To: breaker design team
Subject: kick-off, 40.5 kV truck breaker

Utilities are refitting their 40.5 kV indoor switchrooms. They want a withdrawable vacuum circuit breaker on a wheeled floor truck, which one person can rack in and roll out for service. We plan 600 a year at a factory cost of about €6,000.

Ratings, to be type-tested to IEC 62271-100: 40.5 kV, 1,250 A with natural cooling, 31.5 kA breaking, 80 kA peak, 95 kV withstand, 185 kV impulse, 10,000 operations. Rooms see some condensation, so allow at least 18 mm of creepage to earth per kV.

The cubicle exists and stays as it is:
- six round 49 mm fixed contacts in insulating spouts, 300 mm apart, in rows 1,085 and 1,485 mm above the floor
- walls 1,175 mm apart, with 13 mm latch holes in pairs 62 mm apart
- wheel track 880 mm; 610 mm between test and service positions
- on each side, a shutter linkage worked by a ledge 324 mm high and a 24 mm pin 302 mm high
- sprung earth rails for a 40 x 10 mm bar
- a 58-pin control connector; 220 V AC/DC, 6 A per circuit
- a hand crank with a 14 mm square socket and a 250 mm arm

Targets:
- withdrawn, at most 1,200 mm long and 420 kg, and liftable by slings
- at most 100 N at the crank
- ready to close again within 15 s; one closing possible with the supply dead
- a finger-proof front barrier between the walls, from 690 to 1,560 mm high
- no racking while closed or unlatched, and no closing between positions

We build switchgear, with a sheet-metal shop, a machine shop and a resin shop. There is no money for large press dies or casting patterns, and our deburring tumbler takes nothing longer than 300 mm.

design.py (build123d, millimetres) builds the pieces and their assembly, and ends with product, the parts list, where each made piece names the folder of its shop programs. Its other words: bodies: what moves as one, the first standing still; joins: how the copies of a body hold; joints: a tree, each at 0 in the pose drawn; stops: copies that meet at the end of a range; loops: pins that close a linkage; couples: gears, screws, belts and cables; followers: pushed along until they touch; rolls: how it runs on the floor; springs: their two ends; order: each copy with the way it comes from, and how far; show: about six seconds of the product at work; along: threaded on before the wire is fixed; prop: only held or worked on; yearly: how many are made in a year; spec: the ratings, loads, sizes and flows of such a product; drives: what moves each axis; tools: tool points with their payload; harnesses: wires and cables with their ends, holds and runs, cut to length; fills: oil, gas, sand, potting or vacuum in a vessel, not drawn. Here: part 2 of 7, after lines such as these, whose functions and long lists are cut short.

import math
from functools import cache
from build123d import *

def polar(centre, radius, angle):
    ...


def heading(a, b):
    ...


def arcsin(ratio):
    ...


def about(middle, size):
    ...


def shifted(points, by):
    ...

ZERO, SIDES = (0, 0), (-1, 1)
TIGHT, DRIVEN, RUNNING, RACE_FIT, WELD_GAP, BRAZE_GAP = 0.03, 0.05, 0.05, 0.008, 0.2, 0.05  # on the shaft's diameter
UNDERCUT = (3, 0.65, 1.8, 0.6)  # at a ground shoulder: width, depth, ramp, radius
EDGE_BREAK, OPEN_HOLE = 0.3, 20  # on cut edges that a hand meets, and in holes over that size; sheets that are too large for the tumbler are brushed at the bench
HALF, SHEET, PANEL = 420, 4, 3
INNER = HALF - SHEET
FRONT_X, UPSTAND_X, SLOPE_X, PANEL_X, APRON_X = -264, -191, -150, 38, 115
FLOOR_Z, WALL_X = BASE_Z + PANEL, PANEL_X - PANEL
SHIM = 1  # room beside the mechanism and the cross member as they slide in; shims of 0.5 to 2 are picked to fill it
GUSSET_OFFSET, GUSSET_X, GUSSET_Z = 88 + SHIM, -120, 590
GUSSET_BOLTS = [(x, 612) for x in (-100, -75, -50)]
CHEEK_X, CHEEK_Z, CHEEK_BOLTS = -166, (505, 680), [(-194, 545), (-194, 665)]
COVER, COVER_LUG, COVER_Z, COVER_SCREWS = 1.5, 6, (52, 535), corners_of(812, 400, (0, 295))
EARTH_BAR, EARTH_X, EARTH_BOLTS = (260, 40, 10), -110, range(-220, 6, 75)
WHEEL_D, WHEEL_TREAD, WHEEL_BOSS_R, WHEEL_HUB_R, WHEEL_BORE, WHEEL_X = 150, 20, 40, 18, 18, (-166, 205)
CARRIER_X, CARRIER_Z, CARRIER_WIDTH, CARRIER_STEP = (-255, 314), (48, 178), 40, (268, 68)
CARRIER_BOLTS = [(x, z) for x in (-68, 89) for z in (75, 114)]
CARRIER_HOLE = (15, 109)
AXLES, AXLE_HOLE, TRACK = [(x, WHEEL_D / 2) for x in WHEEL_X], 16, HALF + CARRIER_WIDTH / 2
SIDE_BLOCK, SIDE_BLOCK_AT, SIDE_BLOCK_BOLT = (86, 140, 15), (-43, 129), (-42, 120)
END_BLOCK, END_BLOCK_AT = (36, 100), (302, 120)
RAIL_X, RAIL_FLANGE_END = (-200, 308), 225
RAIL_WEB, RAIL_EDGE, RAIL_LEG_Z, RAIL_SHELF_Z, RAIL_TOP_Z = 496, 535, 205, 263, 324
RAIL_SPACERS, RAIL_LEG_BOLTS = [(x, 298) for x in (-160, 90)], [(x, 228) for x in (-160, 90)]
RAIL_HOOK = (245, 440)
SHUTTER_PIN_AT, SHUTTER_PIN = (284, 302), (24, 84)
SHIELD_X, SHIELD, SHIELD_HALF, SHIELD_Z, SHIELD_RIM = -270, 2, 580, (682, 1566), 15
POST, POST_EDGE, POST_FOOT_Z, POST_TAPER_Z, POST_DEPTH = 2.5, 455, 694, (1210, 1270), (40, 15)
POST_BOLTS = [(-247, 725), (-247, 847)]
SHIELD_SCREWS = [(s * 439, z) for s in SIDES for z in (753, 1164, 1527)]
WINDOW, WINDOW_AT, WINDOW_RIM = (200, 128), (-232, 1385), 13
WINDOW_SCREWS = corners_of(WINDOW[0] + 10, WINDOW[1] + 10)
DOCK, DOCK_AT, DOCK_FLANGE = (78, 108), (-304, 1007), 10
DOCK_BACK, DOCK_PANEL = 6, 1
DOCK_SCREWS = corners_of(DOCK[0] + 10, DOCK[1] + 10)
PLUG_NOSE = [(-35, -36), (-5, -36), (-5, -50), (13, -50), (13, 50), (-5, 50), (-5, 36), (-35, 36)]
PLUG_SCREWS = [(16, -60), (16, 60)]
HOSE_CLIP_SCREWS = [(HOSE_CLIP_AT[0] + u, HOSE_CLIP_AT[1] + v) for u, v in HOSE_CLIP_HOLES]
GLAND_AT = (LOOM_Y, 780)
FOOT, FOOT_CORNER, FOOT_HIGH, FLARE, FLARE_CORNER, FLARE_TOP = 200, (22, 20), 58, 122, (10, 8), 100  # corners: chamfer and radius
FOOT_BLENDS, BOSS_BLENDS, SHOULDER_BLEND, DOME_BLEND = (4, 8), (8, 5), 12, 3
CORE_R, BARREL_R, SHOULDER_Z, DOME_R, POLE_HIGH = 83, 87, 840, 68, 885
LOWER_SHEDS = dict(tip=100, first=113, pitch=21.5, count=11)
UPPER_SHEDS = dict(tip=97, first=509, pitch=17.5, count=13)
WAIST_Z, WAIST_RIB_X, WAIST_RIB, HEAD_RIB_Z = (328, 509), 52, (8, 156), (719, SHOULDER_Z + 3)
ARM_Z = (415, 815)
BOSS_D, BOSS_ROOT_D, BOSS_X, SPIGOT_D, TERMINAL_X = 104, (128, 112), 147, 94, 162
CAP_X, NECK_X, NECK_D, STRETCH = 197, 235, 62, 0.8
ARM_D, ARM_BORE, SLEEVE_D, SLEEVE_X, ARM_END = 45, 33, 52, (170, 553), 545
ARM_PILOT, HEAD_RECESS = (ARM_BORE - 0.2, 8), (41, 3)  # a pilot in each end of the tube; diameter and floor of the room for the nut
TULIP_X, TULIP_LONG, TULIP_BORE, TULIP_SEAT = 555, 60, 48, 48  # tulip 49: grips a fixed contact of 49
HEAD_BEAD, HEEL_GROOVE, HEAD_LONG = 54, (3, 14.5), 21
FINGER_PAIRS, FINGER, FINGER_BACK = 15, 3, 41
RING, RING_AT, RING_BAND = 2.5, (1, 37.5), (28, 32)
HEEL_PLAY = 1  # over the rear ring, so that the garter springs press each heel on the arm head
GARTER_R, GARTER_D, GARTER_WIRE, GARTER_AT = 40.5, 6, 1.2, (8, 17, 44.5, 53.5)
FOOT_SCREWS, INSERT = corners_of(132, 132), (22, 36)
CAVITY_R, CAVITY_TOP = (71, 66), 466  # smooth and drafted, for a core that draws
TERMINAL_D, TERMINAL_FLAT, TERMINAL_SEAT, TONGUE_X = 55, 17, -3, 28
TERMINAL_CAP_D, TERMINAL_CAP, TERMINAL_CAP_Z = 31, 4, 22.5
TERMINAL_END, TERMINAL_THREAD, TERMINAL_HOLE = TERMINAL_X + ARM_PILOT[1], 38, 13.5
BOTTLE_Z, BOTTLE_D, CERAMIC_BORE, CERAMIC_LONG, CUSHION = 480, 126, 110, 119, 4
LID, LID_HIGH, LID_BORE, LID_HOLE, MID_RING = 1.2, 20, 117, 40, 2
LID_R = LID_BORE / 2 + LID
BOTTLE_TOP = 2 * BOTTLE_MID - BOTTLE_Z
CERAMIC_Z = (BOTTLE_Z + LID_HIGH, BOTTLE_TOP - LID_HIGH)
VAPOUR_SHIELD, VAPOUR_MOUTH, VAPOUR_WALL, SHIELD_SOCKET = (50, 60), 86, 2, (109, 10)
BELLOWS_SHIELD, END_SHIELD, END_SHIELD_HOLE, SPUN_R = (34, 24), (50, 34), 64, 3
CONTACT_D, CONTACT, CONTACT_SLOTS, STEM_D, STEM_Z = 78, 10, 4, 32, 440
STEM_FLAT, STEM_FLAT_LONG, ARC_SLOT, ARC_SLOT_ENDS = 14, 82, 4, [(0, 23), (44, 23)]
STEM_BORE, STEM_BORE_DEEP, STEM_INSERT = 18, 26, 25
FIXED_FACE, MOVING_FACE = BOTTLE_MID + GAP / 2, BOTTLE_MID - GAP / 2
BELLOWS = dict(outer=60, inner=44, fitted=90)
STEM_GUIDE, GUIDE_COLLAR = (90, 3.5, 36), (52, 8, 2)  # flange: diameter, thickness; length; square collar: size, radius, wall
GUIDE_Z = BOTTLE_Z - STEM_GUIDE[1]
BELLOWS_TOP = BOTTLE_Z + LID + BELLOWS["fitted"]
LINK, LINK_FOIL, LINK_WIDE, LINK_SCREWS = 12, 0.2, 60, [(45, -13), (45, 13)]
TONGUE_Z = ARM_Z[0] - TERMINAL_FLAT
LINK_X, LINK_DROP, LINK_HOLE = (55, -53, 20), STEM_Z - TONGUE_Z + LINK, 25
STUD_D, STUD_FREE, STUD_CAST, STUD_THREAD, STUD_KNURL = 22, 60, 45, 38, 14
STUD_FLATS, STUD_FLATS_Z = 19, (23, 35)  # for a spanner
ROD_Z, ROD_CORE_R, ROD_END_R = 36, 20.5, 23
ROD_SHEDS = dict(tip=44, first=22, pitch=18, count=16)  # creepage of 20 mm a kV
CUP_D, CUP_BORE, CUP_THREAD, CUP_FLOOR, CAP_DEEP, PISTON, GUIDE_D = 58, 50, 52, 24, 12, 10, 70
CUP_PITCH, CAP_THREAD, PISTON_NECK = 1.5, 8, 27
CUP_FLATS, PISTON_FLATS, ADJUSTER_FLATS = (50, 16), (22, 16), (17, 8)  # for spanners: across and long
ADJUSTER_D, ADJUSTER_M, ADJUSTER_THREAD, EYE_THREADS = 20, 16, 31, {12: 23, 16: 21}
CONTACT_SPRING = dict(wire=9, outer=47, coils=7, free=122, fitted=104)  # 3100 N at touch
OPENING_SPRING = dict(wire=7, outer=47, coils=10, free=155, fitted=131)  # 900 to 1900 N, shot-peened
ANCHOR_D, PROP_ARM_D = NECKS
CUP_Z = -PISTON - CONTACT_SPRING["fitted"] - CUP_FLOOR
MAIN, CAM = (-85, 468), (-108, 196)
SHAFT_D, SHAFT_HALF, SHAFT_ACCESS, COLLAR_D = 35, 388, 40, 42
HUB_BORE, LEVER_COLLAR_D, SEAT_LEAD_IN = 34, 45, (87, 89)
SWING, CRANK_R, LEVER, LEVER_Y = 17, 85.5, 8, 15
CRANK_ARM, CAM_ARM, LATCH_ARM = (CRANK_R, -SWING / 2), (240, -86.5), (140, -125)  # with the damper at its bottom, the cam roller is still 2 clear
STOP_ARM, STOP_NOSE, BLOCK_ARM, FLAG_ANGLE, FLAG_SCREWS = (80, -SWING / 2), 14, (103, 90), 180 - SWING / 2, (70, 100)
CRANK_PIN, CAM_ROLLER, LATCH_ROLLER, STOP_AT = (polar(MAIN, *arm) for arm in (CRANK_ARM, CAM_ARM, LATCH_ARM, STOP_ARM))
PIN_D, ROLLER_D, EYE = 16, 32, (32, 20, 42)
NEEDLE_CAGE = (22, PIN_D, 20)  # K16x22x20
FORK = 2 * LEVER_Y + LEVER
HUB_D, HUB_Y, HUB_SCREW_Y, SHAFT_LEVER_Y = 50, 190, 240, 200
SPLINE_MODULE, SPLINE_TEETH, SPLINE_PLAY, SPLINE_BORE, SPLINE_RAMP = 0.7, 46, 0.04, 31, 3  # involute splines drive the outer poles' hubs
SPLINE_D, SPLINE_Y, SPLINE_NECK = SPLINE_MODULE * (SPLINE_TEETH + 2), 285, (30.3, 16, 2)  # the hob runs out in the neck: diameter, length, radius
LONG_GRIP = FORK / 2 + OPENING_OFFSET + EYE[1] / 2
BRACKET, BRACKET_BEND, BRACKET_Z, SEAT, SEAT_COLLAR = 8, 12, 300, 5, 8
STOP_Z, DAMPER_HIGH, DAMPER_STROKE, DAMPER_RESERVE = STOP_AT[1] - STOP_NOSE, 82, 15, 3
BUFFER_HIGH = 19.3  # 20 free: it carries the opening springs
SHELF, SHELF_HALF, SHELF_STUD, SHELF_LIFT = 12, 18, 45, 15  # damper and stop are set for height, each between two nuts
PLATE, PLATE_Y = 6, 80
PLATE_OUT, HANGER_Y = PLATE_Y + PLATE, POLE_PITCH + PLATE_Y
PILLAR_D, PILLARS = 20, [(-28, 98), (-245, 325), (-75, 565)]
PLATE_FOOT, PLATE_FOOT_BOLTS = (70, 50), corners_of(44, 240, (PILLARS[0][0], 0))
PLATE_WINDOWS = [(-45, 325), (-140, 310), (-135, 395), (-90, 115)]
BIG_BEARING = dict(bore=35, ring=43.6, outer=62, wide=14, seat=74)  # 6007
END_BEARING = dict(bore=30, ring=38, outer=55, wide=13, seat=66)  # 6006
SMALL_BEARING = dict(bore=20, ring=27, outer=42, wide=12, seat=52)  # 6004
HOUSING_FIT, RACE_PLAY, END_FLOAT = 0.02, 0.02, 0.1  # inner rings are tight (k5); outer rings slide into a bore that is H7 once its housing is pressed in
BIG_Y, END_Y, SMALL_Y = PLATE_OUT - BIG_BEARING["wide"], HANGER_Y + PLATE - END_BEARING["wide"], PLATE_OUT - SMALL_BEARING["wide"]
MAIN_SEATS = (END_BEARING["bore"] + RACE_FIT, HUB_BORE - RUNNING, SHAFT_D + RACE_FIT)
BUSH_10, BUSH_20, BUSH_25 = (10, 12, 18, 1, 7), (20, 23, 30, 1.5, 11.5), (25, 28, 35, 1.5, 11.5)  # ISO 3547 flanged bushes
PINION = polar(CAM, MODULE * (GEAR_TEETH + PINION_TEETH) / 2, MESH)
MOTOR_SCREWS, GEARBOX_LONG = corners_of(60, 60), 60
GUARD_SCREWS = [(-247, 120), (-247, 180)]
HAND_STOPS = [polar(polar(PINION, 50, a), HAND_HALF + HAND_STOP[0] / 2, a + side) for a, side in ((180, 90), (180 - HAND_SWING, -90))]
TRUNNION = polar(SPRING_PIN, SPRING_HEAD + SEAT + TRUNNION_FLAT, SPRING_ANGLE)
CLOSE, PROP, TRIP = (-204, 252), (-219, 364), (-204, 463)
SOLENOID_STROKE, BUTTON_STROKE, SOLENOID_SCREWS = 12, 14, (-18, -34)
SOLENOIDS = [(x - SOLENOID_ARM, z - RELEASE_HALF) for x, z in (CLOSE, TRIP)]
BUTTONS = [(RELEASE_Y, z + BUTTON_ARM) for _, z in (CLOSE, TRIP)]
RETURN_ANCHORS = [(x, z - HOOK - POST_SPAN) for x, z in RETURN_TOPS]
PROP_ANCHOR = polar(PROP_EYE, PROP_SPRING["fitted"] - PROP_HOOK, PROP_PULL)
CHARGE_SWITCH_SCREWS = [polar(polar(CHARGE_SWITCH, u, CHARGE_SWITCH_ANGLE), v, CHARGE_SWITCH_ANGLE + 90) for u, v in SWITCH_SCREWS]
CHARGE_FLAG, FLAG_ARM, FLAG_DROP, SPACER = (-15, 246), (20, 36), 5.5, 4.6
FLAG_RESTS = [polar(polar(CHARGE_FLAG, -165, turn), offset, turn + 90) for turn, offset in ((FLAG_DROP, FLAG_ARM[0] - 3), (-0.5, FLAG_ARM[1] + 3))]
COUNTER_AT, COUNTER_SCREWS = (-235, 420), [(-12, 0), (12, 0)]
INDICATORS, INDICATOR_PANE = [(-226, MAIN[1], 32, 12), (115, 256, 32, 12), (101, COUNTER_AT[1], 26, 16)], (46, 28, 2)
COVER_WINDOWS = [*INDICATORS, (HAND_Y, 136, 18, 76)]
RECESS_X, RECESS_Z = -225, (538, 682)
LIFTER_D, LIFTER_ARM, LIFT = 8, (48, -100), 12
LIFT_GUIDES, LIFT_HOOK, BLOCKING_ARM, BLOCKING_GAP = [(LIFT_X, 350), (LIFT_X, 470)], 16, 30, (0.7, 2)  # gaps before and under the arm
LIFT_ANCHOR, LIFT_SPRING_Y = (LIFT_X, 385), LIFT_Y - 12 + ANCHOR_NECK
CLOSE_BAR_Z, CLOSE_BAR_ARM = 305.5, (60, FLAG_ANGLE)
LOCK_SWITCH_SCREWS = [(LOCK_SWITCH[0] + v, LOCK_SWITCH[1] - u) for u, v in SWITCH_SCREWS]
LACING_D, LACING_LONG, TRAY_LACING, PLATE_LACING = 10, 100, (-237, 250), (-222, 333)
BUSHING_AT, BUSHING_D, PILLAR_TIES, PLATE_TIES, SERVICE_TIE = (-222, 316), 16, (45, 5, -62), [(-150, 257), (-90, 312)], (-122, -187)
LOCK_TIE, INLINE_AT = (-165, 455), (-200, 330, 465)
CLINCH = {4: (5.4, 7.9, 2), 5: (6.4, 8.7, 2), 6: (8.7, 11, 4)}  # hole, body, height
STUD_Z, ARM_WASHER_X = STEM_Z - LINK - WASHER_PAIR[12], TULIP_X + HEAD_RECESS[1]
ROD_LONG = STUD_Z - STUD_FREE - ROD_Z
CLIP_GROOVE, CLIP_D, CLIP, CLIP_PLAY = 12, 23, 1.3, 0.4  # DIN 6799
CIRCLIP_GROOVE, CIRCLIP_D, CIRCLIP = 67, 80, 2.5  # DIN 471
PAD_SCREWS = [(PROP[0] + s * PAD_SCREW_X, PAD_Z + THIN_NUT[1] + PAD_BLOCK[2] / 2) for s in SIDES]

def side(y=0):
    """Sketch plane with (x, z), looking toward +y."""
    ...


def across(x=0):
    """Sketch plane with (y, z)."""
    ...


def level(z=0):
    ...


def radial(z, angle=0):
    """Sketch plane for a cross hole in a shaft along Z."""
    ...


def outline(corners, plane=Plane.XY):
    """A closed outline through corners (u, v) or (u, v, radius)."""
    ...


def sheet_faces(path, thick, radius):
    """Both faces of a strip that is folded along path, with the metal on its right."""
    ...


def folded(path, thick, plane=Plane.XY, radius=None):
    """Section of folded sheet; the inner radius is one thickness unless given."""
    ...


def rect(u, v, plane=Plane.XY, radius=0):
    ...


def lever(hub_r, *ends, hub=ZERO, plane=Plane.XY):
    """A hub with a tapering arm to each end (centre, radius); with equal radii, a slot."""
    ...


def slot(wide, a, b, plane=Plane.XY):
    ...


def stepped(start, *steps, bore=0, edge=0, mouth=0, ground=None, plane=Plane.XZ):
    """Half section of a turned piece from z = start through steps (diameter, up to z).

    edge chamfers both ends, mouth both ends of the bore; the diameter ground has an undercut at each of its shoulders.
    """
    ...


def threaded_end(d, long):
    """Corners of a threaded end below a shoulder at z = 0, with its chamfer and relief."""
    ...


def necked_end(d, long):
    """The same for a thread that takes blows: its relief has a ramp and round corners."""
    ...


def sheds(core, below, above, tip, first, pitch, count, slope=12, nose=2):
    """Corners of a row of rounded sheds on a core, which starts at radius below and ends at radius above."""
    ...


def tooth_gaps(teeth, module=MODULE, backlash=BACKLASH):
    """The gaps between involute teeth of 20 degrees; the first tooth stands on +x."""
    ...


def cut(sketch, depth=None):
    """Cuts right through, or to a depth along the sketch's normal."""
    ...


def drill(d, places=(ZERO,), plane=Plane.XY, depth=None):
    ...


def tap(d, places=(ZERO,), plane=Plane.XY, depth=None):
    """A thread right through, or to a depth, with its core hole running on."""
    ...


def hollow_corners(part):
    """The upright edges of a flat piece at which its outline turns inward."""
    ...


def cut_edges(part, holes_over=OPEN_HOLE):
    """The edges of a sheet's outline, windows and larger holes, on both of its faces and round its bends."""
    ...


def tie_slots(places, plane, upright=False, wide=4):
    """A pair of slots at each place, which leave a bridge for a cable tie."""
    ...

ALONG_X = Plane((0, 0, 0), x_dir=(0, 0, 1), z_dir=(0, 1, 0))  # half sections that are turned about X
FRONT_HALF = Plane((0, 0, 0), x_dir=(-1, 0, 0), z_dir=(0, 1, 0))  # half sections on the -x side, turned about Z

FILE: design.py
def make_cheek_shim():
    (x, low), (_, high) = CHEEK_BOLTS
    with BuildPart() as part:
        extrude(rect(about(x, 32), (low - 11, high + 11), radius=2), SHIM / 2, both=True)
        for z in (low, high):
            cut(slot(11, (x, z), (x + 20, z)))
    return part.part


def make_shelf():  # carries the damper or the rubber stop, in the corner of rear panel and rib
    back = WALL_X - STOP_AT[0]
    with BuildPart() as part:
        extrude(outline([(-SHELF_HALF, SHELF_HALF), (-SHELF_HALF, -12, 8), (back, -36), (back, SHELF_HALF)]), SHELF / 2, both=True)
        drill(13)
    return part.part


def make_panel_rib():  # spreads the damper's blow over the rear panel's height
    front, top = STOP_AT[0] - SHELF_HALF - 5, STOP_Z - BUFFER_HIGH - SHELF_LIFT + 10
    with BuildPart() as part:
        extrude(outline([(WALL_X, FLOOR_Z), (WALL_X, top), (front, top, 5), (front, top - 110, 20), (WALL_X - 20, FLOOR_Z)]), SHEET / 2, both=True)
    return part.part


def make_cover_lug():
    reach = INNER - COVER_SCREWS[-1][0]
    with BuildPart() as part:
        extrude(rect((-reach, reach), (-15, 15)), COVER_LUG)
        tap(6)
    return part.part


def make_front_cover(brushed=True):
    with BuildPart() as part:
        extrude(folded([(FRONT_X + 15, COVER_Z[0]), (FRONT_X, COVER_Z[0]), (FRONT_X, COVER_Z[1]), (FRONT_X + 36, COVER_Z[1])], COVER, side()), INNER - 1, both=True)
        drill(7, COVER_SCREWS, across())
        drill(22.5, BUTTONS, across())
        for y, z, wide, high in COVER_WINDOWS:
            cut(rect(about(y, wide), about(z, high), across(), 2))
        if brushed:
            chamfer(cut_edges(part), EDGE_BREAK)
    return part.part


def make_indicator_pane():
    wide, high, thick = INDICATOR_PANE
    with BuildPart() as part:
        extrude(rect(about(0, wide), about(0, high), radius=3), thick)
    return part.part


def make_cheek_plate():
    low, high = CHEEK_Z
    with BuildPart() as part:
        extrude(outline([(FRONT_X, low, 2), (CHEEK_X, low, 2), (CHEEK_X, high, 2), (RECESS_X, high, 2), (RECESS_X, RECESS_Z[0]), (FRONT_X, RECESS_Z[0], 2)]), PANEL / 2, both=True)
        drill(11, CHEEK_BOLTS)
    return part.part


def make_lifting_pin():
    with BuildPart() as part:
        revolve(outline([*threaded_end(16, 22), (15, 0), (15, 5), (11, 5, 2), (11, 25, 2), (21, 25, 2), (21, 32, 3), (0, 32)], Plane.XZ))
    return part.part


def make_earth_bar():  # runs between the cubicle's sprung earth rails, which span the travel; it is bolted on bare, greased steel
    long, wide, thick = EARTH_BAR
    with BuildPart() as part:
        extrude(rect(about(EARTH_X, long), about(0, wide)), -thick)
        chamfer(part.edges().filter_by(Axis.Z).group_by(Axis.X)[-1], 8)
        tap(10, [(x, 0) for x in EARTH_BOLTS])
    return part.part


def make_carrier_plate(brushed=True):
    with BuildPart() as part:
        extrude(rect(CARRIER_X, CARRIER_Z), SHEET / 2, both=True)
        cut(rect((CARRIER_STEP[0], CARRIER_X[1]), (0, CARRIER_STEP[1])))
        drill(AXLE_HOLE, AXLES)
        drill(11, CARRIER_BOLTS)
        drill(4.5, [END_BLOCK_AT])
        if brushed:
            chamfer(cut_edges(part), EDGE_BREAK)
    return part.part


def make_far_carrier(brushed=True):
    with BuildPart() as part:
        extrude(folded([(SHEET, CARRIER_Z[1]), (CARRIER_WIDTH, CARRIER_Z[1]), (CARRIER_WIDTH, CARRIER_Z[0])], SHEET, across(CARRIER_X[0])), CARRIER_X[1] - CARRIER_X[0])
        cut(rect((CARRIER_STEP[0], CARRIER_X[1]), (0, CARRIER_STEP[1]), side()))
        drill(AXLE_HOLE, AXLES, side())
        drill(23, CARRIER_BOLTS, side())
        drill(9, [SIDE_BLOCK_BOLT], side())
        drill(6, [CARRIER_HOLE], side())
        if brushed:
            chamfer(cut_edges(part), EDGE_BREAK)
    return part.part


def make_near_carrier(brushed=True):
    far = make_far_carrier(brushed)
    with BuildPart() as part:
        mirror(far, Plane.XZ)
    return part.part


def make_wheel():
    hub, rim, r = CARRIER_WIDTH / 2 - SHEET - 0.5, WHEEL_TREAD / 2, WHEEL_D / 2
    half = [(WHEEL_BORE / 2, hub - 0.5), (WHEEL_BORE / 2 + 0.5, hub), (WHEEL_HUB_R - EDGE_BREAK, hub), (WHEEL_HUB_R, hub - EDGE_BREAK), (WHEEL_HUB_R, rim + 2),
            (WHEEL_BOSS_R - EDGE_BREAK, rim + 2), (WHEEL_BOSS_R, rim + 2 - EDGE_BREAK), (WHEEL_BOSS_R, rim), (r - 1.5, rim), (r, rim - 1.5)]
    with BuildPart() as part:
        revolve(outline(half + [(u, -v) for u, v in half[::-1]], Plane.XZ))
    return part.part


def clevis_pin(grip, head, ground=None):
    d, groove = PIN_D - RUNNING, grip + 0.3
    with BuildPart() as part:
        revolve(stepped(-3, (head, 0), (d, groove), (CLIP_GROOVE, groove + CLIP + 0.2), (d, grip + 5), edge=1, ground=ground))
    return part.part


def make_wheel_axle():
    return clevis_pin(CARRIER_WIDTH, 30)


def make_side_block():
    wide, high, thick = SIDE_BLOCK
    with BuildPart() as part:
        extrude(rect(about(SIDE_BLOCK_AT[0], wide), about(SIDE_BLOCK_AT[1], high)), thick)
        drill(9, [SIDE_BLOCK_BOLT])
    return part.part


def make_end_block():
    with BuildPart() as part:
        extrude(rect(about(0, END_BLOCK[0]), about(0, END_BLOCK[1])), CARRIER_WIDTH - 2 * SHEET - 0.5)
        drill(2.8, depth=22)
    return part.part


def make_far_rail(brushed=True):
    step = [(HALF, RAIL_LEG_Z), (HALF, RAIL_SHELF_Z), (RAIL_WEB, RAIL_SHELF_Z)]
    with BuildPart() as part:
        extrude(folded([*step, (RAIL_WEB, RAIL_TOP_Z), (RAIL_EDGE, RAIL_TOP_Z)], SHEET, across(RAIL_X[0])), RAIL_FLANGE_END - RAIL_X[0])
        extrude(folded([*step, (RAIL_WEB, RAIL_TOP_Z - 2)], SHEET, across(RAIL_FLANGE_END)), RAIL_X[1] - RAIL_FLANGE_END)
        cut(rect((RAIL_FLANGE_END, RAIL_FLANGE_END + SHEET), (RAIL_TOP_Z - 2.5 * SHEET, RAIL_TOP_Z), side()))  # bend relief
        drill(11, RAIL_SPACERS, side())
        drill(9, RAIL_LEG_BOLTS, side())
        drill(9, [SHUTTER_PIN_AT], side())
        drill(SHAFT_ACCESS, [CAM], side())
        if brushed:
            chamfer(cut_edges(part), EDGE_BREAK)
    return part.part


def make_near_rail(brushed=True):
    far = make_far_rail(brushed)
    with BuildPart() as part:
        mirror(far, Plane.XZ)
    return part.part


def make_far_rail_end():
    low = RAIL_SHELF_Z + SHEET
    with BuildPart() as part:
        extrude(folded([(RAIL_X[1], RAIL_WEB), (RAIL_X[1], RAIL_HOOK[1]), RAIL_HOOK], SHEET, level(low)), RAIL_TOP_Z - 2 - low)
        drill(14, [SHUTTER_PIN_AT], side())
    return part.part


def make_near_rail_end():
    far = make_far_rail_end()
    with BuildPart() as part:
        mirror(far, Plane.XZ)
    return part.part


def tapped_pillar(d, long):
    with BuildPart() as part:
        revolve(stepped(0, (d, long), edge=0.5))
        tap(10, depth=20)
        tap(10, plane=level(long), depth=-20)
    return part.part


def make_rail_spacer():
    return tapped_pillar(25, RAIL_WEB - HALF)


def make_shutter_pin():
    d, long = SHUTTER_PIN
    with BuildPart() as part:
        revolve(stepped(0, (d, long), edge=0.5))
        tap(8, depth=16)
        drill(19, plane=level(long), depth=-40)
    return part.part


# ---------------------------------------------------------------- shield

def make_shield(brushed=True):
    (low, top), bend = SHIELD_Z, 2 * SHIELD
    with BuildPart() as part:
        extrude(folded([(SHIELD_RIM, -SHIELD_HALF), (0, -SHIELD_HALF), (0, SHIELD_HALF), (SHIELD_RIM, SHIELD_HALF)], SHIELD, level(low)), top - bend - 1 - low)
        extrude(folded([(0, low), (0, top), (SHIELD_RIM, top)], SHIELD, side()), SHIELD_HALF - bend - 1, both=True)
        for size, middle, screws, hole in ((WINDOW, WINDOW_AT, WINDOW_SCREWS, 4.5), (DOCK, DOCK_AT, DOCK_SCREWS, CLINCH[4][0])):
            cut(rect(about(middle[0], size[0]), about(middle[1], size[1]), across()))
            drill(hole, shifted(screws, middle), across())
        drill(6.6, SHIELD_SCREWS, across())
        drill(5.5, HOSE_CLIP_SCREWS, across())
        drill(32.3, [GLAND_AT], across())  # gland hole M32
        if brushed:
            chamfer(cut_edges(part), EDGE_BREAK)
    return part.part


def make_far_post(brushed=True):
    (deep, slim), top = POST_DEPTH, SHIELD_Z[1] - 3 * SHIELD
    with BuildPart() as part:
        extrude(folded([(deep, HALF), (0, HALF), (0, POST_EDGE)], POST, level(POST_FOOT_Z)), top - POST_FOOT_Z)
        cut(outline([(deep, POST_TAPER_Z[0]), (deep, top), (slim, top), (slim, POST_TAPER_Z[1])], side()))
        drill(11, shifted(POST_BOLTS, (-SHIELD_X - SHIELD, 0)), side())
        drill(6.6, SHIELD_SCREWS[3:], across())
        if brushed:
            chamfer(cut_edges(part), EDGE_BREAK)
    return part.part


def make_near_post(brushed=True):
    far = make_far_post(brushed)
    with BuildPart() as part:
        mirror(far, Plane.XZ)
    return part.part


def window_outline():
    return rect(*[about(0, size + 2 * WINDOW_RIM) for size in WINDOW], radius=5)


def make_window_rim():  # on the shield's back; it carries the window's nuts
    with BuildPart() as part:
        extrude(window_outline(), SHIELD)
        cut(rect(*[about(0, size) for size in WINDOW]))
        drill(CLINCH[4][0], WINDOW_SCREWS)
    return part.part


def make_window_pane():
    with BuildPart() as part:
        extrude(window_outline(), PANEL)
        drill(4.5, WINDOW_SCREWS)
    return part.part


def make_window_frame():
    u, v, blank = WINDOW[0] / 2 - 4, WINDOW[1] / 2 - 4, make_window_pane()
    with BuildPart() as part:
        add(blank)
        with BuildSketch() as opening:
            with BuildLine():
                for s in SIDES:
                    ThreePointArc((-u, s * (v - 11)), (0, s * v), (u, s * (v - 11)))
                    Line((s * u, 11 - v), (s * u, v - 11))
            make_face()
            fillet(opening.vertices(), 18)
        extrude(amount=PANEL, mode=Mode.SUBTRACT)
    return part.part


def dock_outlines():
    """Flange, spigot and opening."""
    with BuildSketch() as opening:
        add(outline([(*corner, 3) for corner in PLUG_NOSE]))
        offset(amount=0.3)
    return rect(about(0, DOCK[0] + 26), about(0, DOCK[1] + 28), radius=5), rect(about(0, DOCK[0] - 0.6), about(0, DOCK[1] - 0.6), radius=1), opening.sketch


def make_plug_dock():  # the control plug is parked in a blind pocket, so that the shield stays shut without it
    flange, spigot, opening = dock_outlines()
    with BuildPart() as part:
        extrude(flange, -DOCK_FLANGE)
        extrude(spigot, DOCK_BACK)
        cut(level(-DOCK_FLANGE) * opening, DOCK_FLANGE + SHIELD)
        cut(level(DOCK_BACK) * opening, -DOCK_PANEL)
        drill(4.5, DOCK_SCREWS)
        tap(4, PLUG_SCREWS)
    return part.part


# ---------------------------------------------------------------- poles

def insert_section():
    d, long = INSERT
    return stepped(0, (d, 14), (d - 4, 22), (d, long))


def terminal_blank(start, flat_end):
    r, pilot = TERMINAL_D / 2, ARM_PILOT[0] / 2
    with BuildPart() as part:
        revolve(outline([(0, start), (r, start, 5), (r, TERMINAL_X), (pilot, TERMINAL_X), (pilot, TERMINAL_END - 1), (pilot - 1, TERMINAL_END), (0, TERMINAL_END)], ALONG_X), Axis.X)
        cut(rect((start, flat_end), (-TERMINAL_D, -TERMINAL_FLAT), side()))
    return part.part


def terminal_blanks():
    """Both terminals as the resin meets them."""
    bar = terminal_blank(-TERMINAL_D / 2, TONGUE_X)
    with BuildPart() as upper:
        add(bar)
        drill(TERMINAL_CAP_D, plane=level(TERMINAL_CAP_Z), depth=TERMINAL_D)
    return terminal_blank(TONGUE_X, CAVITY_R[0]), upper.part


def lid_path():
    return [(LID_R, LID_HIGH), (LID_R, 0), (LID_HOLE / 2, 0)]


def interrupter_corners():
    """The outside of the bare interrupter, from the flange of its stem guide to the fixed stem."""
    lid, flange, r = sheet_faces(lid_path(), LID, SPUN_R)[0], STEM_GUIDE[0] / 2, BOTTLE_D / 2
    low, high = CERAMIC_Z
    return [(0, GUIDE_Z), (flange, GUIDE_Z), (flange - 0.05, BOTTLE_Z), *[(u, BOTTLE_Z + z, *bend) for u, z, *bend in lid[-2::-1]],
            (r - 0.5, low), (r, low + 0.5), (r, high - 0.5), (r - 0.5, high), *[(u, BOTTLE_TOP - z, *bend) for u, z, *bend in lid]]


def cushion_corners():
    r, low, high = BOTTLE_D / 2 + CUSHION, GUIDE_Z - CUSHION, BOTTLE_TOP + CUSHION
    return [(0, low), (r, low, 10), (r, high, 10), (LID_HOLE / 2, high)]


def collar_outline(z, inset=0):
    size, radius, _ = GUIDE_COLLAR
    return rect(*[about(0, size - 2 * inset)] * 2, level(z), radius - inset)


def guide_collar():
    """Solid, on the middle of the guide's flange."""
    with BuildPart() as part:
        extrude(collar_outline(GUIDE_Z, -3), 1)
        loft([collar_outline(CAVITY_TOP, 0.2), collar_outline(GUIDE_Z)], ruled=True)
        fillet(part.faces().filter_by(Plane.XY).sort_by(Axis.Z)[1].inner_wires()[0].edges(), 1)
    return part.part


def interrupter_blank(corners):
    """The interrupter as silicone or resin meets it, with the guide's collar below and the fixed stem above."""
    stem_top, collar = ARM_Z[1] - TERMINAL_FLAT, guide_collar()
    with BuildPart() as part:
        revolve(outline([*corners, (LID_HOLE / 2, stem_top), (0, stem_top)], FRONT_HALF))
        add(collar)
    return part.part


def foot_outline(size, corner, z):
    half, (leg, radius) = size / 2, corner
    quarter = [(half, half - leg), (half - leg, half)]
    return outline([(*polar(ZERO, math.hypot(*point), heading(ZERO, point) + turn), radius) for turn in range(0, 360, 90) for point in quarter], level(z))


def make_pole_body():
    with BuildPart() as cavity:
        mouth, head = CAVITY_R
        revolve(outline([(0, 0), (mouth, 0), (head, CAVITY_TOP, 5), (0, CAVITY_TOP)], FRONT_HALF))
        cut(rect((TONGUE_X, FOOT), (TONGUE_Z, BOTTLE_Z), side()))
    with BuildPart() as insert:
        revolve(insert_section())
    with BuildPart() as foot:
        extrude(foot_outline(FOOT, FOOT_CORNER, 0), FOOT_HIGH)
        loft([foot_outline(FOOT, FOOT_CORNER, FOOT_HIGH), foot_outline(FLARE, FLARE_CORNER, FLARE_TOP)], ruled=True)
        for z, blend in zip((0, FOOT_HIGH), FOOT_BLENDS):
            fillet(foot.edges().filter_by_position(Axis.Z, *about(z, 1)), blend)
    with BuildPart() as head_rib:  # the front pair of ribs runs on from the top shed over the shoulder
        (low, high), half = HEAD_RIB_Z, WAIST_RIB[1] / 2
        extrude(outline([(half, low), (half, high, SHOULDER_BLEND + 3), (-half, high, SHOULDER_BLEND + 3), (-half, low)], across(-WAIST_RIB_X)), WAIST_RIB[0] / 2, both=True)
        fillet([edge for face in head_rib.faces().filter_by(Axis.X) for edge in face.edges().sort_by(Axis.Z)[1:]], 3.5)
    terminals, interrupter = terminal_blanks(), interrupter_blank(cushion_corners())
    with BuildPart() as part:
        revolve(outline([(0, 0), (CORE_R, 0), *sheds(CORE_R, CORE_R, BARREL_R, **LOWER_SHEDS), *sheds(CORE_R, BARREL_R, BARREL_R, **UPPER_SHEDS),
                         (BARREL_R, SHOULDER_Z, SHOULDER_BLEND), (0, SHOULDER_Z)], FRONT_HALF))
        with BuildSketch(FRONT_HALF):
            with BuildLine():
                TangentArc((0, POLE_HIGH), (DOME_R, SHOULDER_Z), tangent=(1, 0))
                Polyline((DOME_R, SHOULDER_Z), (0, SHOULDER_Z), (0, POLE_HIGH))
            make_face()
        revolve()
        fillet(part.edges().sort_by_distance((0, DOME_R, SHOULDER_Z))[0], DOME_BLEND)
        for z, root, blend in zip(ARM_Z, BOSS_ROOT_D, BOSS_BLENDS):
            boss = [(20, 0), (20, root), (BOSS_X, BOSS_D), (BOSS_X, SPIGOT_D), (TERMINAL_X, SPIGOT_D), (TERMINAL_X, 0)]
            revolve(outline([(x, -d / 2) for x, d in boss], level(z)), Axis((0, 0, z), (1, 0, 0)))
            fillet(part.edges(Select.NEW), blend)
        add(foot.part)
        for s in SIDES:
            extrude(rect(about(s * WAIST_RIB_X, WAIST_RIB[0]), about(0, WAIST_RIB[1]), level(WAIST_Z[0]), 3.5), WAIST_Z[1] - WAIST_Z[0])
        add(head_rib.part)
        # rooms for what is cast in
        add(cavity.part, mode=Mode.SUBTRACT)
        add(interrupter, mode=Mode.SUBTRACT)
        for z, terminal in zip(ARM_Z, terminals):
            with Locations((0, 0, z)):
                add(terminal, mode=Mode.SUBTRACT)
        with Locations(*FOOT_SCREWS):
            add(insert.part, mode=Mode.SUBTRACT)
    return part.part


def make_foot_insert():  # both collars are knurled against turning
    with BuildPart() as part:
        revolve(insert_section())
        tap(12, depth=24)
    return part.part


def make_lower_terminal():
    blank = terminal_blanks()[0]
    with BuildPart() as part:
        add(blank)
        tap(16, plane=across(TERMINAL_END), depth=-TERMINAL_THREAD)
        tap(8, LINK_SCREWS, level(-TERMINAL_FLAT), 18)
    return part.part


def make_upper_terminal():
    blank = terminal_blanks()[1]
    with BuildPart() as part:
        add(blank)
        tap(16, plane=across(TERMINAL_END), depth=-TERMINAL_THREAD)
        drill(TERMINAL_HOLE)
        drill(TERMINAL_CAP_D, plane=level(TERMINAL_SEAT), depth=TERMINAL_D)
    return part.part


def make_terminal_cap():  # keeps the resin out of the screw's head, and the air there out of the field
    with BuildPart() as part:
        revolve(stepped(-TERMINAL_CAP, (TERMINAL_CAP_D + TIGHT, 0), edge=0.3))
    return part.part


def tube(outer, inner, long):
    with BuildPart() as part:
        revolve(stepped(0, (outer, long), bore=inner))
    return part.part


def coil(wire, outer, fitted, **_):
    return tube(outer, outer - 2 * wire, fitted)


def make_cushion():  # wraps ceramics, seams, lids and the guide's flange, so that the resin grips the bottle by its fixed stem alone
    corners, bottle = cushion_corners(), interrupter_blank(interrupter_corners())
    with BuildPart() as part:
        revolve(outline([*corners[:-1], (0, corners[-1][1])], FRONT_HALF))
        add(bottle, mode=Mode.SUBTRACT)
    return part.part


def make_ceramic():
    with BuildPart() as part:
        revolve(stepped(0, (BOTTLE_D, CERAMIC_LONG), bore=CERAMIC_BORE, edge=0.5))
    return part.part


def make_bottle_lid():  # brazed edge on to the ceramic: the thin wall gives as the two shrink apart; a furnace jig centres it
    with BuildPart() as part:
        revolve(folded(lid_path(), LID, Plane.XZ, SPUN_R))
    return part.part


def make_shield_ring():  # soft copper, which yields between the two ceramics; its hub centres them, and each socket takes a vapour shield
    (d, long), socket = SHIELD_SOCKET, 2 * VAPOUR_SHIELD[0]
    with BuildPart() as part:
        revolve(stepped(-long / 2, (d, -MID_RING / 2), (BOTTLE_D, MID_RING / 2), (d, long / 2), bore=socket - 2 * VAPOUR_WALL, edge=0.5))
        for s in SIDES:
            drill(socket, plane=level(s * MID_RING / 2), depth=s * long)
    return part.part


def make_bellows():
    return tube(BELLOWS["outer"], BELLOWS["inner"], BELLOWS["fitted"])


def spun_cup(hole, r, deep, thick=LID):
    with BuildPart() as part:
        revolve(folded([(hole / 2, thick), (r, thick), (r, -deep)], thick, Plane.XZ, SPUN_R))
    return part.part


def make_vapour_shield():  # catches the arc's metal vapour; its mouth curls away from the ceramic
    return spun_cup(VAPOUR_MOUTH, *VAPOUR_SHIELD, VAPOUR_WALL)


def make_bellows_shield():
    return spun_cup(STEM_D, *BELLOWS_SHIELD)


def make_end_shield():  # screens the seam of lid and ceramic from the field
    return spun_cup(END_SHIELD_HOLE, *END_SHIELD)


def contact_section():
    r = CONTACT_D / 2
    return outline([(0, 2), (11, 2), (13, 0), (r, 0, 3), (r, CONTACT, 2), (10, CONTACT), (10, CONTACT - 4), (0, CONTACT - 4)], Plane.XZ)


def slotted(section):
    with BuildPart() as part:
        revolve(section)
        for k in range(CONTACT_SLOTS):
            cut(slot(ARC_SLOT, *ARC_SLOT_ENDS, Plane.XY.rotated((0, 0, k * 360 / CONTACT_SLOTS))))
    return part.part


def make_contact():  # the oblique slots drive the arc round the rim
    return slotted(contact_section())


def make_moving_contact():  # of the other hand, so that its petals lie under those of the fixed contact and the current makes a loop
    fixed = make_contact()
    with BuildPart() as part:
        mirror(fixed, Plane.XZ)
    return part.part


def make_fixed_stem():
    back = FIXED_FACE + CONTACT
    collar, top = BOTTLE_TOP - LID - back, ARM_Z[1] - TERMINAL_FLAT - back
    with BuildPart() as part:
        revolve(stepped(-4, (20, 0), (LID_HOLE, collar - 6), (48, collar), (LID_HOLE, top), edge=0.5))
        drill(STEM_BORE, plane=level(top), depth=-STEM_BORE_DEEP)
    return part.part


def make_moving_stem():
    shoulder, top = BELLOWS_TOP + LID - STEM_Z, MOVING_FACE - CONTACT - STEM_Z
    with BuildPart() as part:
        revolve(stepped(0, (STEM_D, shoulder), (40, top), (20, top + 4), edge=0.5))
        for s in SIDES:  # flats against twisting
            cut(rect((s * STEM_FLAT, s * STEM_D), (0, STEM_FLAT_LONG), side()))
        drill(STEM_BORE, depth=STEM_BORE_DEEP)
    return part.part


def make_stem_insert():  # a steel thread in copper that the furnace leaves soft
    with BuildPart() as part:
        revolve(stepped(0, (STEM_BORE - BRAZE_GAP, STEM_INSERT), bore=12, edge=0.5))
    return part.part


def make_stem_guide():  # cast in: a ledge of resin lies under its flange; two flats in its bore and its square collar keep the stem from twisting
    (d, flange, long), bore, seat = STEM_GUIDE, STEM_D / 2 + 0.1, LID_HOLE / 2 - 0.05
    collar, wall = guide_collar(), GUIDE_COLLAR[2]
    with BuildPart() as hollow:
        loft([collar_outline(CAVITY_TOP, wall - 0.2), collar_outline(GUIDE_Z, wall)], ruled=True)
        fillet(hollow.edges().group_by(Axis.Z)[-1], 1)
    with BuildSketch(level(-flange)) as way:
        Circle(bore)
        Rectangle(2 * STEM_FLAT + 0.1, d, mode=Mode.INTERSECT)
    with BuildPart() as part:
        revolve(outline([(0, -flange), (d / 2, -flange), (d / 2 - 0.05, 0), (seat + 2.5, 0), (seat + 2, -1, 0.8), (seat, -1, 0.8), (seat, 2),
                         (seat - 0.8, 3), (seat - 1.3, long), (0, long)], Plane.XZ))
        with Locations((0, 0, -BOTTLE_Z)):
            add(collar)
            add(hollow.part, mode=Mode.SUBTRACT)
        extrude(way.sketch, flange + long, taper=-0.5, mode=Mode.SUBTRACT)
        for s in SIDES:  # the wall stays even over the flats
            cut(outline([(s * (STEM_FLAT + 3.6), -1), (s * (seat + 1), -1), (s * (seat + 1), long), (s * (STEM_FLAT + 3.2), long)], side(11)), 22)
    return part.part


def link_blank():
    tail, bight, head = LINK_X
    with BuildPart() as part:
        extrude(folded([(tail, -LINK_DROP), (bight, -LINK_DROP), (bight, 0), (head, 0)], LINK, side(), LINK_DROP / 2 - LINK), LINK_WIDE / 2, both=True)
    return part.part


def make_flexible_link():  # a pack of copper foils, welded solid at its ends and loose in the bight
    blank = link_blank()
    with BuildPart() as part:
        add(blank)
        drill(13, depth=-LINK)
        drill(LINK_HOLE, plane=level(-LINK_DROP), depth=LINK)
        drill(9, LINK_SCREWS)
    return part.part


def stud_root(start):
    """Corners of the end of a stud that is cast into the insulating rod: knurled against turning, waisted against pulling, and rounded."""
    r, waist, end = STUD_D / 2, start + STUD_KNURL, start + STUD_CAST
    return [(r, waist, 5), (r - 2.5, waist + 12, 20), (r, end - 7, 5), (r, end, 5), (0, end)]


def spanner_flats(across_flats, z):
    for s in SIDES:
        cut(rect((s * across_flats / 2, s * across_flats), z, side()))


def make_rod_stud():  # a crowfoot on the lower stud's flats tightens the upper one to 35 kN, through both knurls and the rod
    with BuildPart() as part:
        revolve(outline([*necked_end(12, STUD_THREAD), (STUD_D / 2, 0), *stud_root(STUD_FREE)], Plane.XZ))
        spanner_flats(STUD_FLATS, STUD_FLATS_Z)
    return part.part


def make_insulating_rod():
    with BuildPart() as room:
        revolve(outline([(0, -ROD_Z), (STUD_D / 2, -ROD_Z), *stud_root(STUD_FREE - ROD_Z)], Plane.XZ))
        mirror(about=level(STUD_Z / 2 - ROD_Z))
    with BuildPart() as part:
        revolve(outline([(0, 0), (ROD_END_R, 0, 3), *sheds(ROD_CORE_R, ROD_END_R, ROD_END_R, **ROD_SHEDS), (ROD_END_R, ROD_LONG, 3), (0, ROD_LONG)], Plane.XZ))
        add(room.part, mode=Mode.SUBTRACT)
    return part.part


def make_spring_piston():
    with BuildPart() as part:
        revolve(stepped(-STUD_THREAD, (PISTON_NECK, -PISTON), (CUP_BORE - 0.2, 0), bore=12, edge=0.5))
        spanner_flats(PISTON_FLATS[0], (-STUD_THREAD, PISTON_FLATS[1] - STUD_THREAD))
    return part.part

def make_contact_spring():
    return coil(**CONTACT_SPRING)


def make_spring_cup():
    with BuildPart() as part:
        revolve(stepped(CUP_Z, (CUP_D - 0.2, CAP_DEEP), bore=ADJUSTER_M, edge=1))
        drill(CUP_BORE, plane=level(CUP_Z + CUP_FLOOR), depth=-CUP_Z)
        drill(CUP_THREAD, plane=level(-3), depth=CAP_DEEP + 3)
        spanner_flats(CUP_FLATS[0], (CUP_Z, CUP_Z + CUP_FLATS[1]))
    return part.part


def make_adjusting_stud():  # right hand in the eye, left hand in the cup: a turn changes the wipe by 4; sized for a snatch of 27 kN in opening
    flats, long = ADJUSTER_FLATS
    half = shifted([*necked_end(ADJUSTER_M, ADJUSTER_THREAD), (ADJUSTER_D / 2, 0)], (0, -long / 2))
    with BuildPart() as part:
        revolve(outline(half + [(r, -z, *bend) for r, z, *bend in half[::-1]], Plane.XZ))
        spanner_flats(flats, about(0, long))
    return part.part


def make_cup_cap():
    with BuildPart() as part:
        revolve(stepped(0, (CUP_THREAD, CAP_THREAD), (CUP_THREAD - 2.3, CAP_DEEP), (CUP_D - 1, CAP_DEEP + 4), bore=STUD_D + 0.2, edge=1))
        drill(5, [(-19, 0), (19, 0)], level(CAP_DEEP + 4), -6)  # for a pin spanner
    return part.part


def make_cup_guide():
    seat = GUIDE_D - 0.2
    with BuildPart() as part:
        revolve(stepped(-26, (seat, -SHEET - CIRCLIP - 0.2), (CIRCLIP_GROOVE, -SHEET), (seat, 0), (GUIDE_D + 10, 4), bore=CUP_D, edge=1))
    return part.part


def eye_outline():
    wide, _, long = EYE
    return outline([(-wide / 2, -wide / 2, wide / 2), (long, -wide / 2), (long, wide / 2), (-wide / 2, wide / 2, wide / 2)])


def eye_slot():
    return slot(PIN_D, (0, -1), (0, 1))


def eye_block(hole, d=12):
    with BuildPart() as part:
        extrude(eye_outline(), EYE[1] / 2, both=True)
        cut(hole)
        tap(d, plane=across(EYE[2]), depth=-EYE_THREADS[d])
    return part.part


def make_rod_eye():  # the long hole takes up the crank's arc
    return eye_block(eye_slot(), ADJUSTER_M)


def make_opening_eye():
    return eye_block(eye_slot())


def make_arm():
    return tube(ARM_D, ARM_BORE, ARM_END - TERMINAL_X)


def make_arm_head():  # the fingers' heels lie in its groove: the shoulder pushes the tulip on, and the bead pulls it off
    seat, (pilot, long), (recess, floor) = TULIP_X - ARM_END, ARM_PILOT, HEAD_RECESS
    shoulder, bead = (seat + x for x in HEEL_GROOVE)
    with BuildPart() as part:
        revolve(stepped(-long, (pilot, 0), (ARM_D, SLEEVE_X[1] - ARM_END), (HEAD_BEAD, shoulder), (TULIP_SEAT, bead), (HEAD_BEAD, seat + HEAD_LONG), bore=17, edge=1))
        drill(recess, plane=level(seat + floor), depth=HEAD_LONG)
    return part.part


def make_arm_sleeve():  # stretched over the arm
    return tube(SLEEVE_D, ARM_D - STRETCH, SLEEVE_X[1] - SLEEVE_X[0])


def make_boss_cap():
    shoulder, end, wall, mouth = CAP_X - BOSS_X, NECK_X - BOSS_X, (BOSS_D - SPIGOT_D) / 2, (SPIGOT_D - STRETCH) / 2
    with BuildPart() as part:
        revolve(outline([(mouth, 0), (BOSS_D / 2, 0, 1.5), (BOSS_D / 2, shoulder, 7), (NECK_D / 2, shoulder, 3), (NECK_D / 2, end, 3), (SLEEVE_D / 2, end),
                         (SLEEVE_D / 2, shoulder - wall, 3), (mouth, shoulder - wall, 2)], Plane.XZ))
    return part.part


def finger_corners():
    """x along the arm, y from its axis: a notch for each ring and the two contact pads inside, a seat for each garter spring outside."""
    seat, tip, (relief, band), r = TULIP_SEAT / 2, TULIP_BORE / 2, RING_BAND, GARTER_D / 2 + 0.2
    (back, heel), (front, toe) = (about(x + RING / 2, RING + 0.2) for x in RING_AT)
    floor = GARTER_R - GARTER_D / 2
    seats = [corner for x in GARTER_AT[::-1] for corner in ((x + r, FINGER_BACK), (x + r, floor, r), (x - r, floor, r), (x - r, FINGER_BACK))]
    return [(-2, relief, 1), (back, relief, 1), (back, band + HEEL_PLAY), (heel, band + HEEL_PLAY), (heel, seat, 1), (14, seat, 1), (14, relief, 1),
            (front, relief, 1), (front, band), (toe, band), (toe, tip, 3), (50, tip, 8), (TULIP_LONG, 32, 2), (TULIP_LONG, FINGER_BACK, 2), *seats, (-2, FINGER_BACK, 1.5)]


def make_tulip_finger():
    with BuildPart() as part:
        extrude(outline(finger_corners()), FINGER / 2, both=True)
    return part.part


def ring_corners():
    """A notch for each pair of fingers; the tooth between two notches is part of the rim."""
    rim, half, pitch = FINGER_BACK + 1.5, FINGER + 0.2, 360 / FINGER_PAIRS
    floor = math.hypot(RING_BAND[1], half)
    inner, outer = arcsin(half / floor), arcsin(half / rim)
    apex = rim / math.cos(math.radians(pitch / 2 - outer))
    one_pitch = [(rim, -outer), (floor, -inner), (floor, inner), (rim, outer), (apex, pitch / 2, FINGER_BACK)]
    return [(*polar(ZERO, r, k * pitch + angle), *radius) for k in range(FINGER_PAIRS) for r, angle, *radius in one_pitch]


def make_tulip_ring():
    with BuildPart() as part:
        extrude(outline(ring_corners()), RING)
        drill(2 * RING_BAND[0])
    return part.part


# ---------------------------------------------------------------- spring mechanism

def make_mechanism_plate():
    with BuildPart() as part:
        extrude(outline([(-260, 68, 8), (-5, 68, 8), (15, 390, 20), (15, 450, 20), (-30, 520, 20), (-30, 635, 8), (-120, 635, 8),
                         (-120, 561, 10), (-160, 561, 8), (-170, 500, 20), (-260, 500, 8)]), PLATE / 2, both=True)
        drill(BIG_BEARING["seat"], [MAIN, CAM])
        drill(SMALL_BEARING["seat"], [PINION])
        drill(BUSH_25[1], [TRUNNION])
        drill(BUSH_20[1], [PROP])
        drill(BUSH_10[1], [CLOSE, TRIP])
        drill(70, PLATE_WINDOWS)
        drill(11, PILLARS + GUSSET_BOLTS)
        drill(6.6, [*shifted(MOTOR_SCREWS, PINION), PLATE_LACING])
        drill(8.4, HAND_STOPS)
        drill(6, FLAG_RESTS)
        tap(6, [CHARGE_FLAG, *LIFT_GUIDES, *PAD_SCREWS])
        drill(4.5, [(x, z + v) for x, z in SOLENOIDS for v in SOLENOID_SCREWS] + shifted(COUNTER_SCREWS, COUNTER_AT))
        drill(ANCHOR_D, [*RETURN_ANCHORS, LIFT_ANCHOR])
        drill(PROP_ARM_D, [PROP_ANCHOR])
        tap(4, CHARGE_SWITCH_SCREWS + LOCK_SWITCH_SCREWS + GUARD_SCREWS)
        drill(BUSHING_D, [BUSHING_AT])
        tie_slots(PLATE_TIES, Plane.XY, wide=5)
        tie_slots([LOCK_TIE], Plane.XY, upright=True, wide=5)
    return part.part


def make_hanger():
    x, z = MAIN
    with BuildPart() as part:
        extrude(outline([(x - 52, z - 52, 50), (x + 52, z - 52, 50), (x + 52, 635, 8), (GUSSET_X, 635, 8), (x - 52, z + 30, 20)]), PLATE / 2, both=True)
        drill(END_BEARING["seat"], [MAIN])
        drill(11, GUSSET_BOLTS)
    return part.part


def make_plate_foot():  # ties a mechanism plate to the floor against the main shaft's torque; y = 0 is the plate's outer face
    (x, z), (long, reach) = PILLARS[0], PLATE_FOOT
    with BuildPart() as part:
        extrude(folded([(reach, FLOOR_Z), (0, FLOOR_Z), (0, z + 16)], BRACKET, across(), BRACKET_BEND), long / 2, both=True)
        drill(12, [(0, z)], side())
        tap(8, shifted(PLATE_FOOT_BOLTS[1::2], (-x, -PLATE_OUT)))
    return part.part


def make_plate_pillar():
    return tapped_pillar(PILLAR_D, 2 * PLATE_Y)


def bearing_housing(outer, wide, seat, **_):
    """Pressed into its plate from within; z = 0 is the plate's inner face."""
    with BuildPart() as part:
        revolve(stepped(PLATE - wide, (seat + 6, 0), (seat + HOUSING_FIT, PLATE + 3), bore=outer - 5, edge=0.5))
        drill(outer + RACE_PLAY, plane=level(PLATE - wide), depth=wide + END_FLOAT)
        chamfer(part.faces().sort_by(Axis.Z)[0].inner_wires().edges(), 0.5)
    return part.part


def make_big_housing():
    return bearing_housing(**BIG_BEARING)


def make_end_housing():
    return bearing_housing(**END_BEARING)


def make_small_housing():
    return bearing_housing(**SMALL_BEARING)


def main_shaft_section():
    """It steps down to each end, so that a bearing is tight only on its own short seat, and stops on a shoulder."""
    (end, hub, seat), (neck, run_out, blend), tip = MAIN_SEATS, SPLINE_NECK, SPLINE_D / 2
    collar, (wide, deep, ramp, radius) = LEVER_Y - LEVER / 2, UNDERCUT
    half = [(LEVER_COLLAR_D / 2, collar), (COLLAR_D / 2, collar), (COLLAR_D / 2, BIG_Y)]
    hub_seat = [(hub / 2, SEAT_LEAD_IN[1]), (hub / 2, SPLINE_Y - run_out), (neck / 2, SPLINE_Y - run_out + SPLINE_RAMP, blend),
                (neck / 2, SPLINE_Y - SPLINE_RAMP, blend), (tip, SPLINE_Y), (tip, END_Y)]
    for d, start, lead_in, more in ((seat, BIG_Y, SEAT_LEAD_IN[0], hub_seat), (end, END_Y, SHAFT_HALF - 1, [(end / 2 - 1, SHAFT_HALF), (0, SHAFT_HALF)])):
        half += [(d / 2 - deep, start, radius), (d / 2 - deep, start + wide - ramp), (d / 2, start + wide), (d / 2, lead_in), *more]
    return outline([(r, -z, *bend) for r, z, *bend in half[::-1]] + half, Plane.XZ)


def make_main_shaft():  # a jig on the splines sets the levers for welding
    gaps = tooth_gaps(SPLINE_TEETH, SPLINE_MODULE, SPLINE_PLAY)
    with BuildPart() as part:
        revolve(main_shaft_section())
        for s in SIDES:
            cut(level(s * END_Y) * gaps, s * (SPLINE_Y - SPLINE_NECK[1] / 2 - END_Y))
    return part.part


def make_roller_lever():
    crank, cam, latch, lifter = (polar(ZERO, *arm) for arm in (CRANK_ARM, CAM_ARM, LATCH_ARM, CLOSE_BAR_ARM))
    with BuildPart() as part:
        extrude(lever(32, (crank, 18), (cam, 20), (latch, 20), (lifter, 10)), LEVER / 2, both=True)
        extrude(outline([ZERO, latch, polar(ZERO, 170, CAM_ARM[1])]), LEVER / 2, both=True)
        fillet(hollow_corners(part), 10)
        drill(COLLAR_D + WELD_GAP)
        drill(LIFTER_D, [lifter])
        drill(PIN_D, [crank, cam, latch])
    return part.part


def make_crank_plate():
    end = polar(ZERO, *CRANK_ARM)
    with BuildPart() as part:
        extrude(lever(36, (end, 18)), LEVER / 2, both=True)
        drill(HUB_D + WELD_GAP)
        drill(PIN_D, [end])
    return part.part


def make_shaft_lever():  # arms for the damper or stop, the racking interlock, and the flag or auxiliary switch
    screws = [polar(ZERO, r, FLAG_ANGLE) for r in FLAG_SCREWS]
    with BuildPart() as part:
        extrude(lever(34, (polar(ZERO, *BLOCK_ARM), 10), (screws[1], 10)), LEVER / 2, both=True)
        extrude(lever(22, (polar(ZERO, *STOP_ARM), STOP_NOSE)), LEVER / 2, both=True)
        drill(HUB_D + WELD_GAP)
        tap(6, screws)
    return part.part


def hub_section():
    long, r, seat = END_Y - HUB_Y, HUB_D / 2, SPLINE_Y - HUB_Y
    nose, bore, pilot = END_BEARING["ring"] / 2, HUB_BORE / 2, SPLINE_BORE / 2
    return outline([(bore + 0.5, 0), (r - 0.5, 0), (r, 0.5), (r, long - 4), (nose, long - 4), (nose, long - 0.5), (nose - 0.5, long), (pilot, long),
                    (pilot, seat), (bore, seat + pilot - bore), (bore, 0.5)], Plane.XZ)


def hub_spline():
    gaps = tooth_gaps(SPLINE_TEETH, SPLINE_MODULE, 0)
    with BuildSketch() as sketch:
        Circle(SPLINE_D / 2 + 0.05)
        add(gaps, mode=Mode.SUBTRACT)
        Circle(SPLINE_BORE / 2)
    return sketch.sketch


def make_crank_hub():  # its set screw only keeps it against the end bearing
    spline = hub_spline()
    with BuildPart() as part:
        revolve(hub_section())
        cut(spline)
        drill(8, [(HUB_SCREW_Y - HUB_Y, 0)], radial(0, 180), HUB_D)
    return part.part


def make_roller():  # runs on needles, so that its friction cannot keep the prop in
    with BuildPart() as part:
        revolve(stepped(-10.5, (ROLLER_D, 10.5), bore=NEEDLE_CAGE[0], edge=0.5))
    return part.part


def make_lever_pin():
    return clevis_pin(FORK, 22, ground=PIN_D - RUNNING)


def make_crank_pin():
    return clevis_pin(LONG_GRIP, 22, ground=PIN_D - RUNNING)


def make_opening_spring():
    return coil(**OPENING_SPRING)
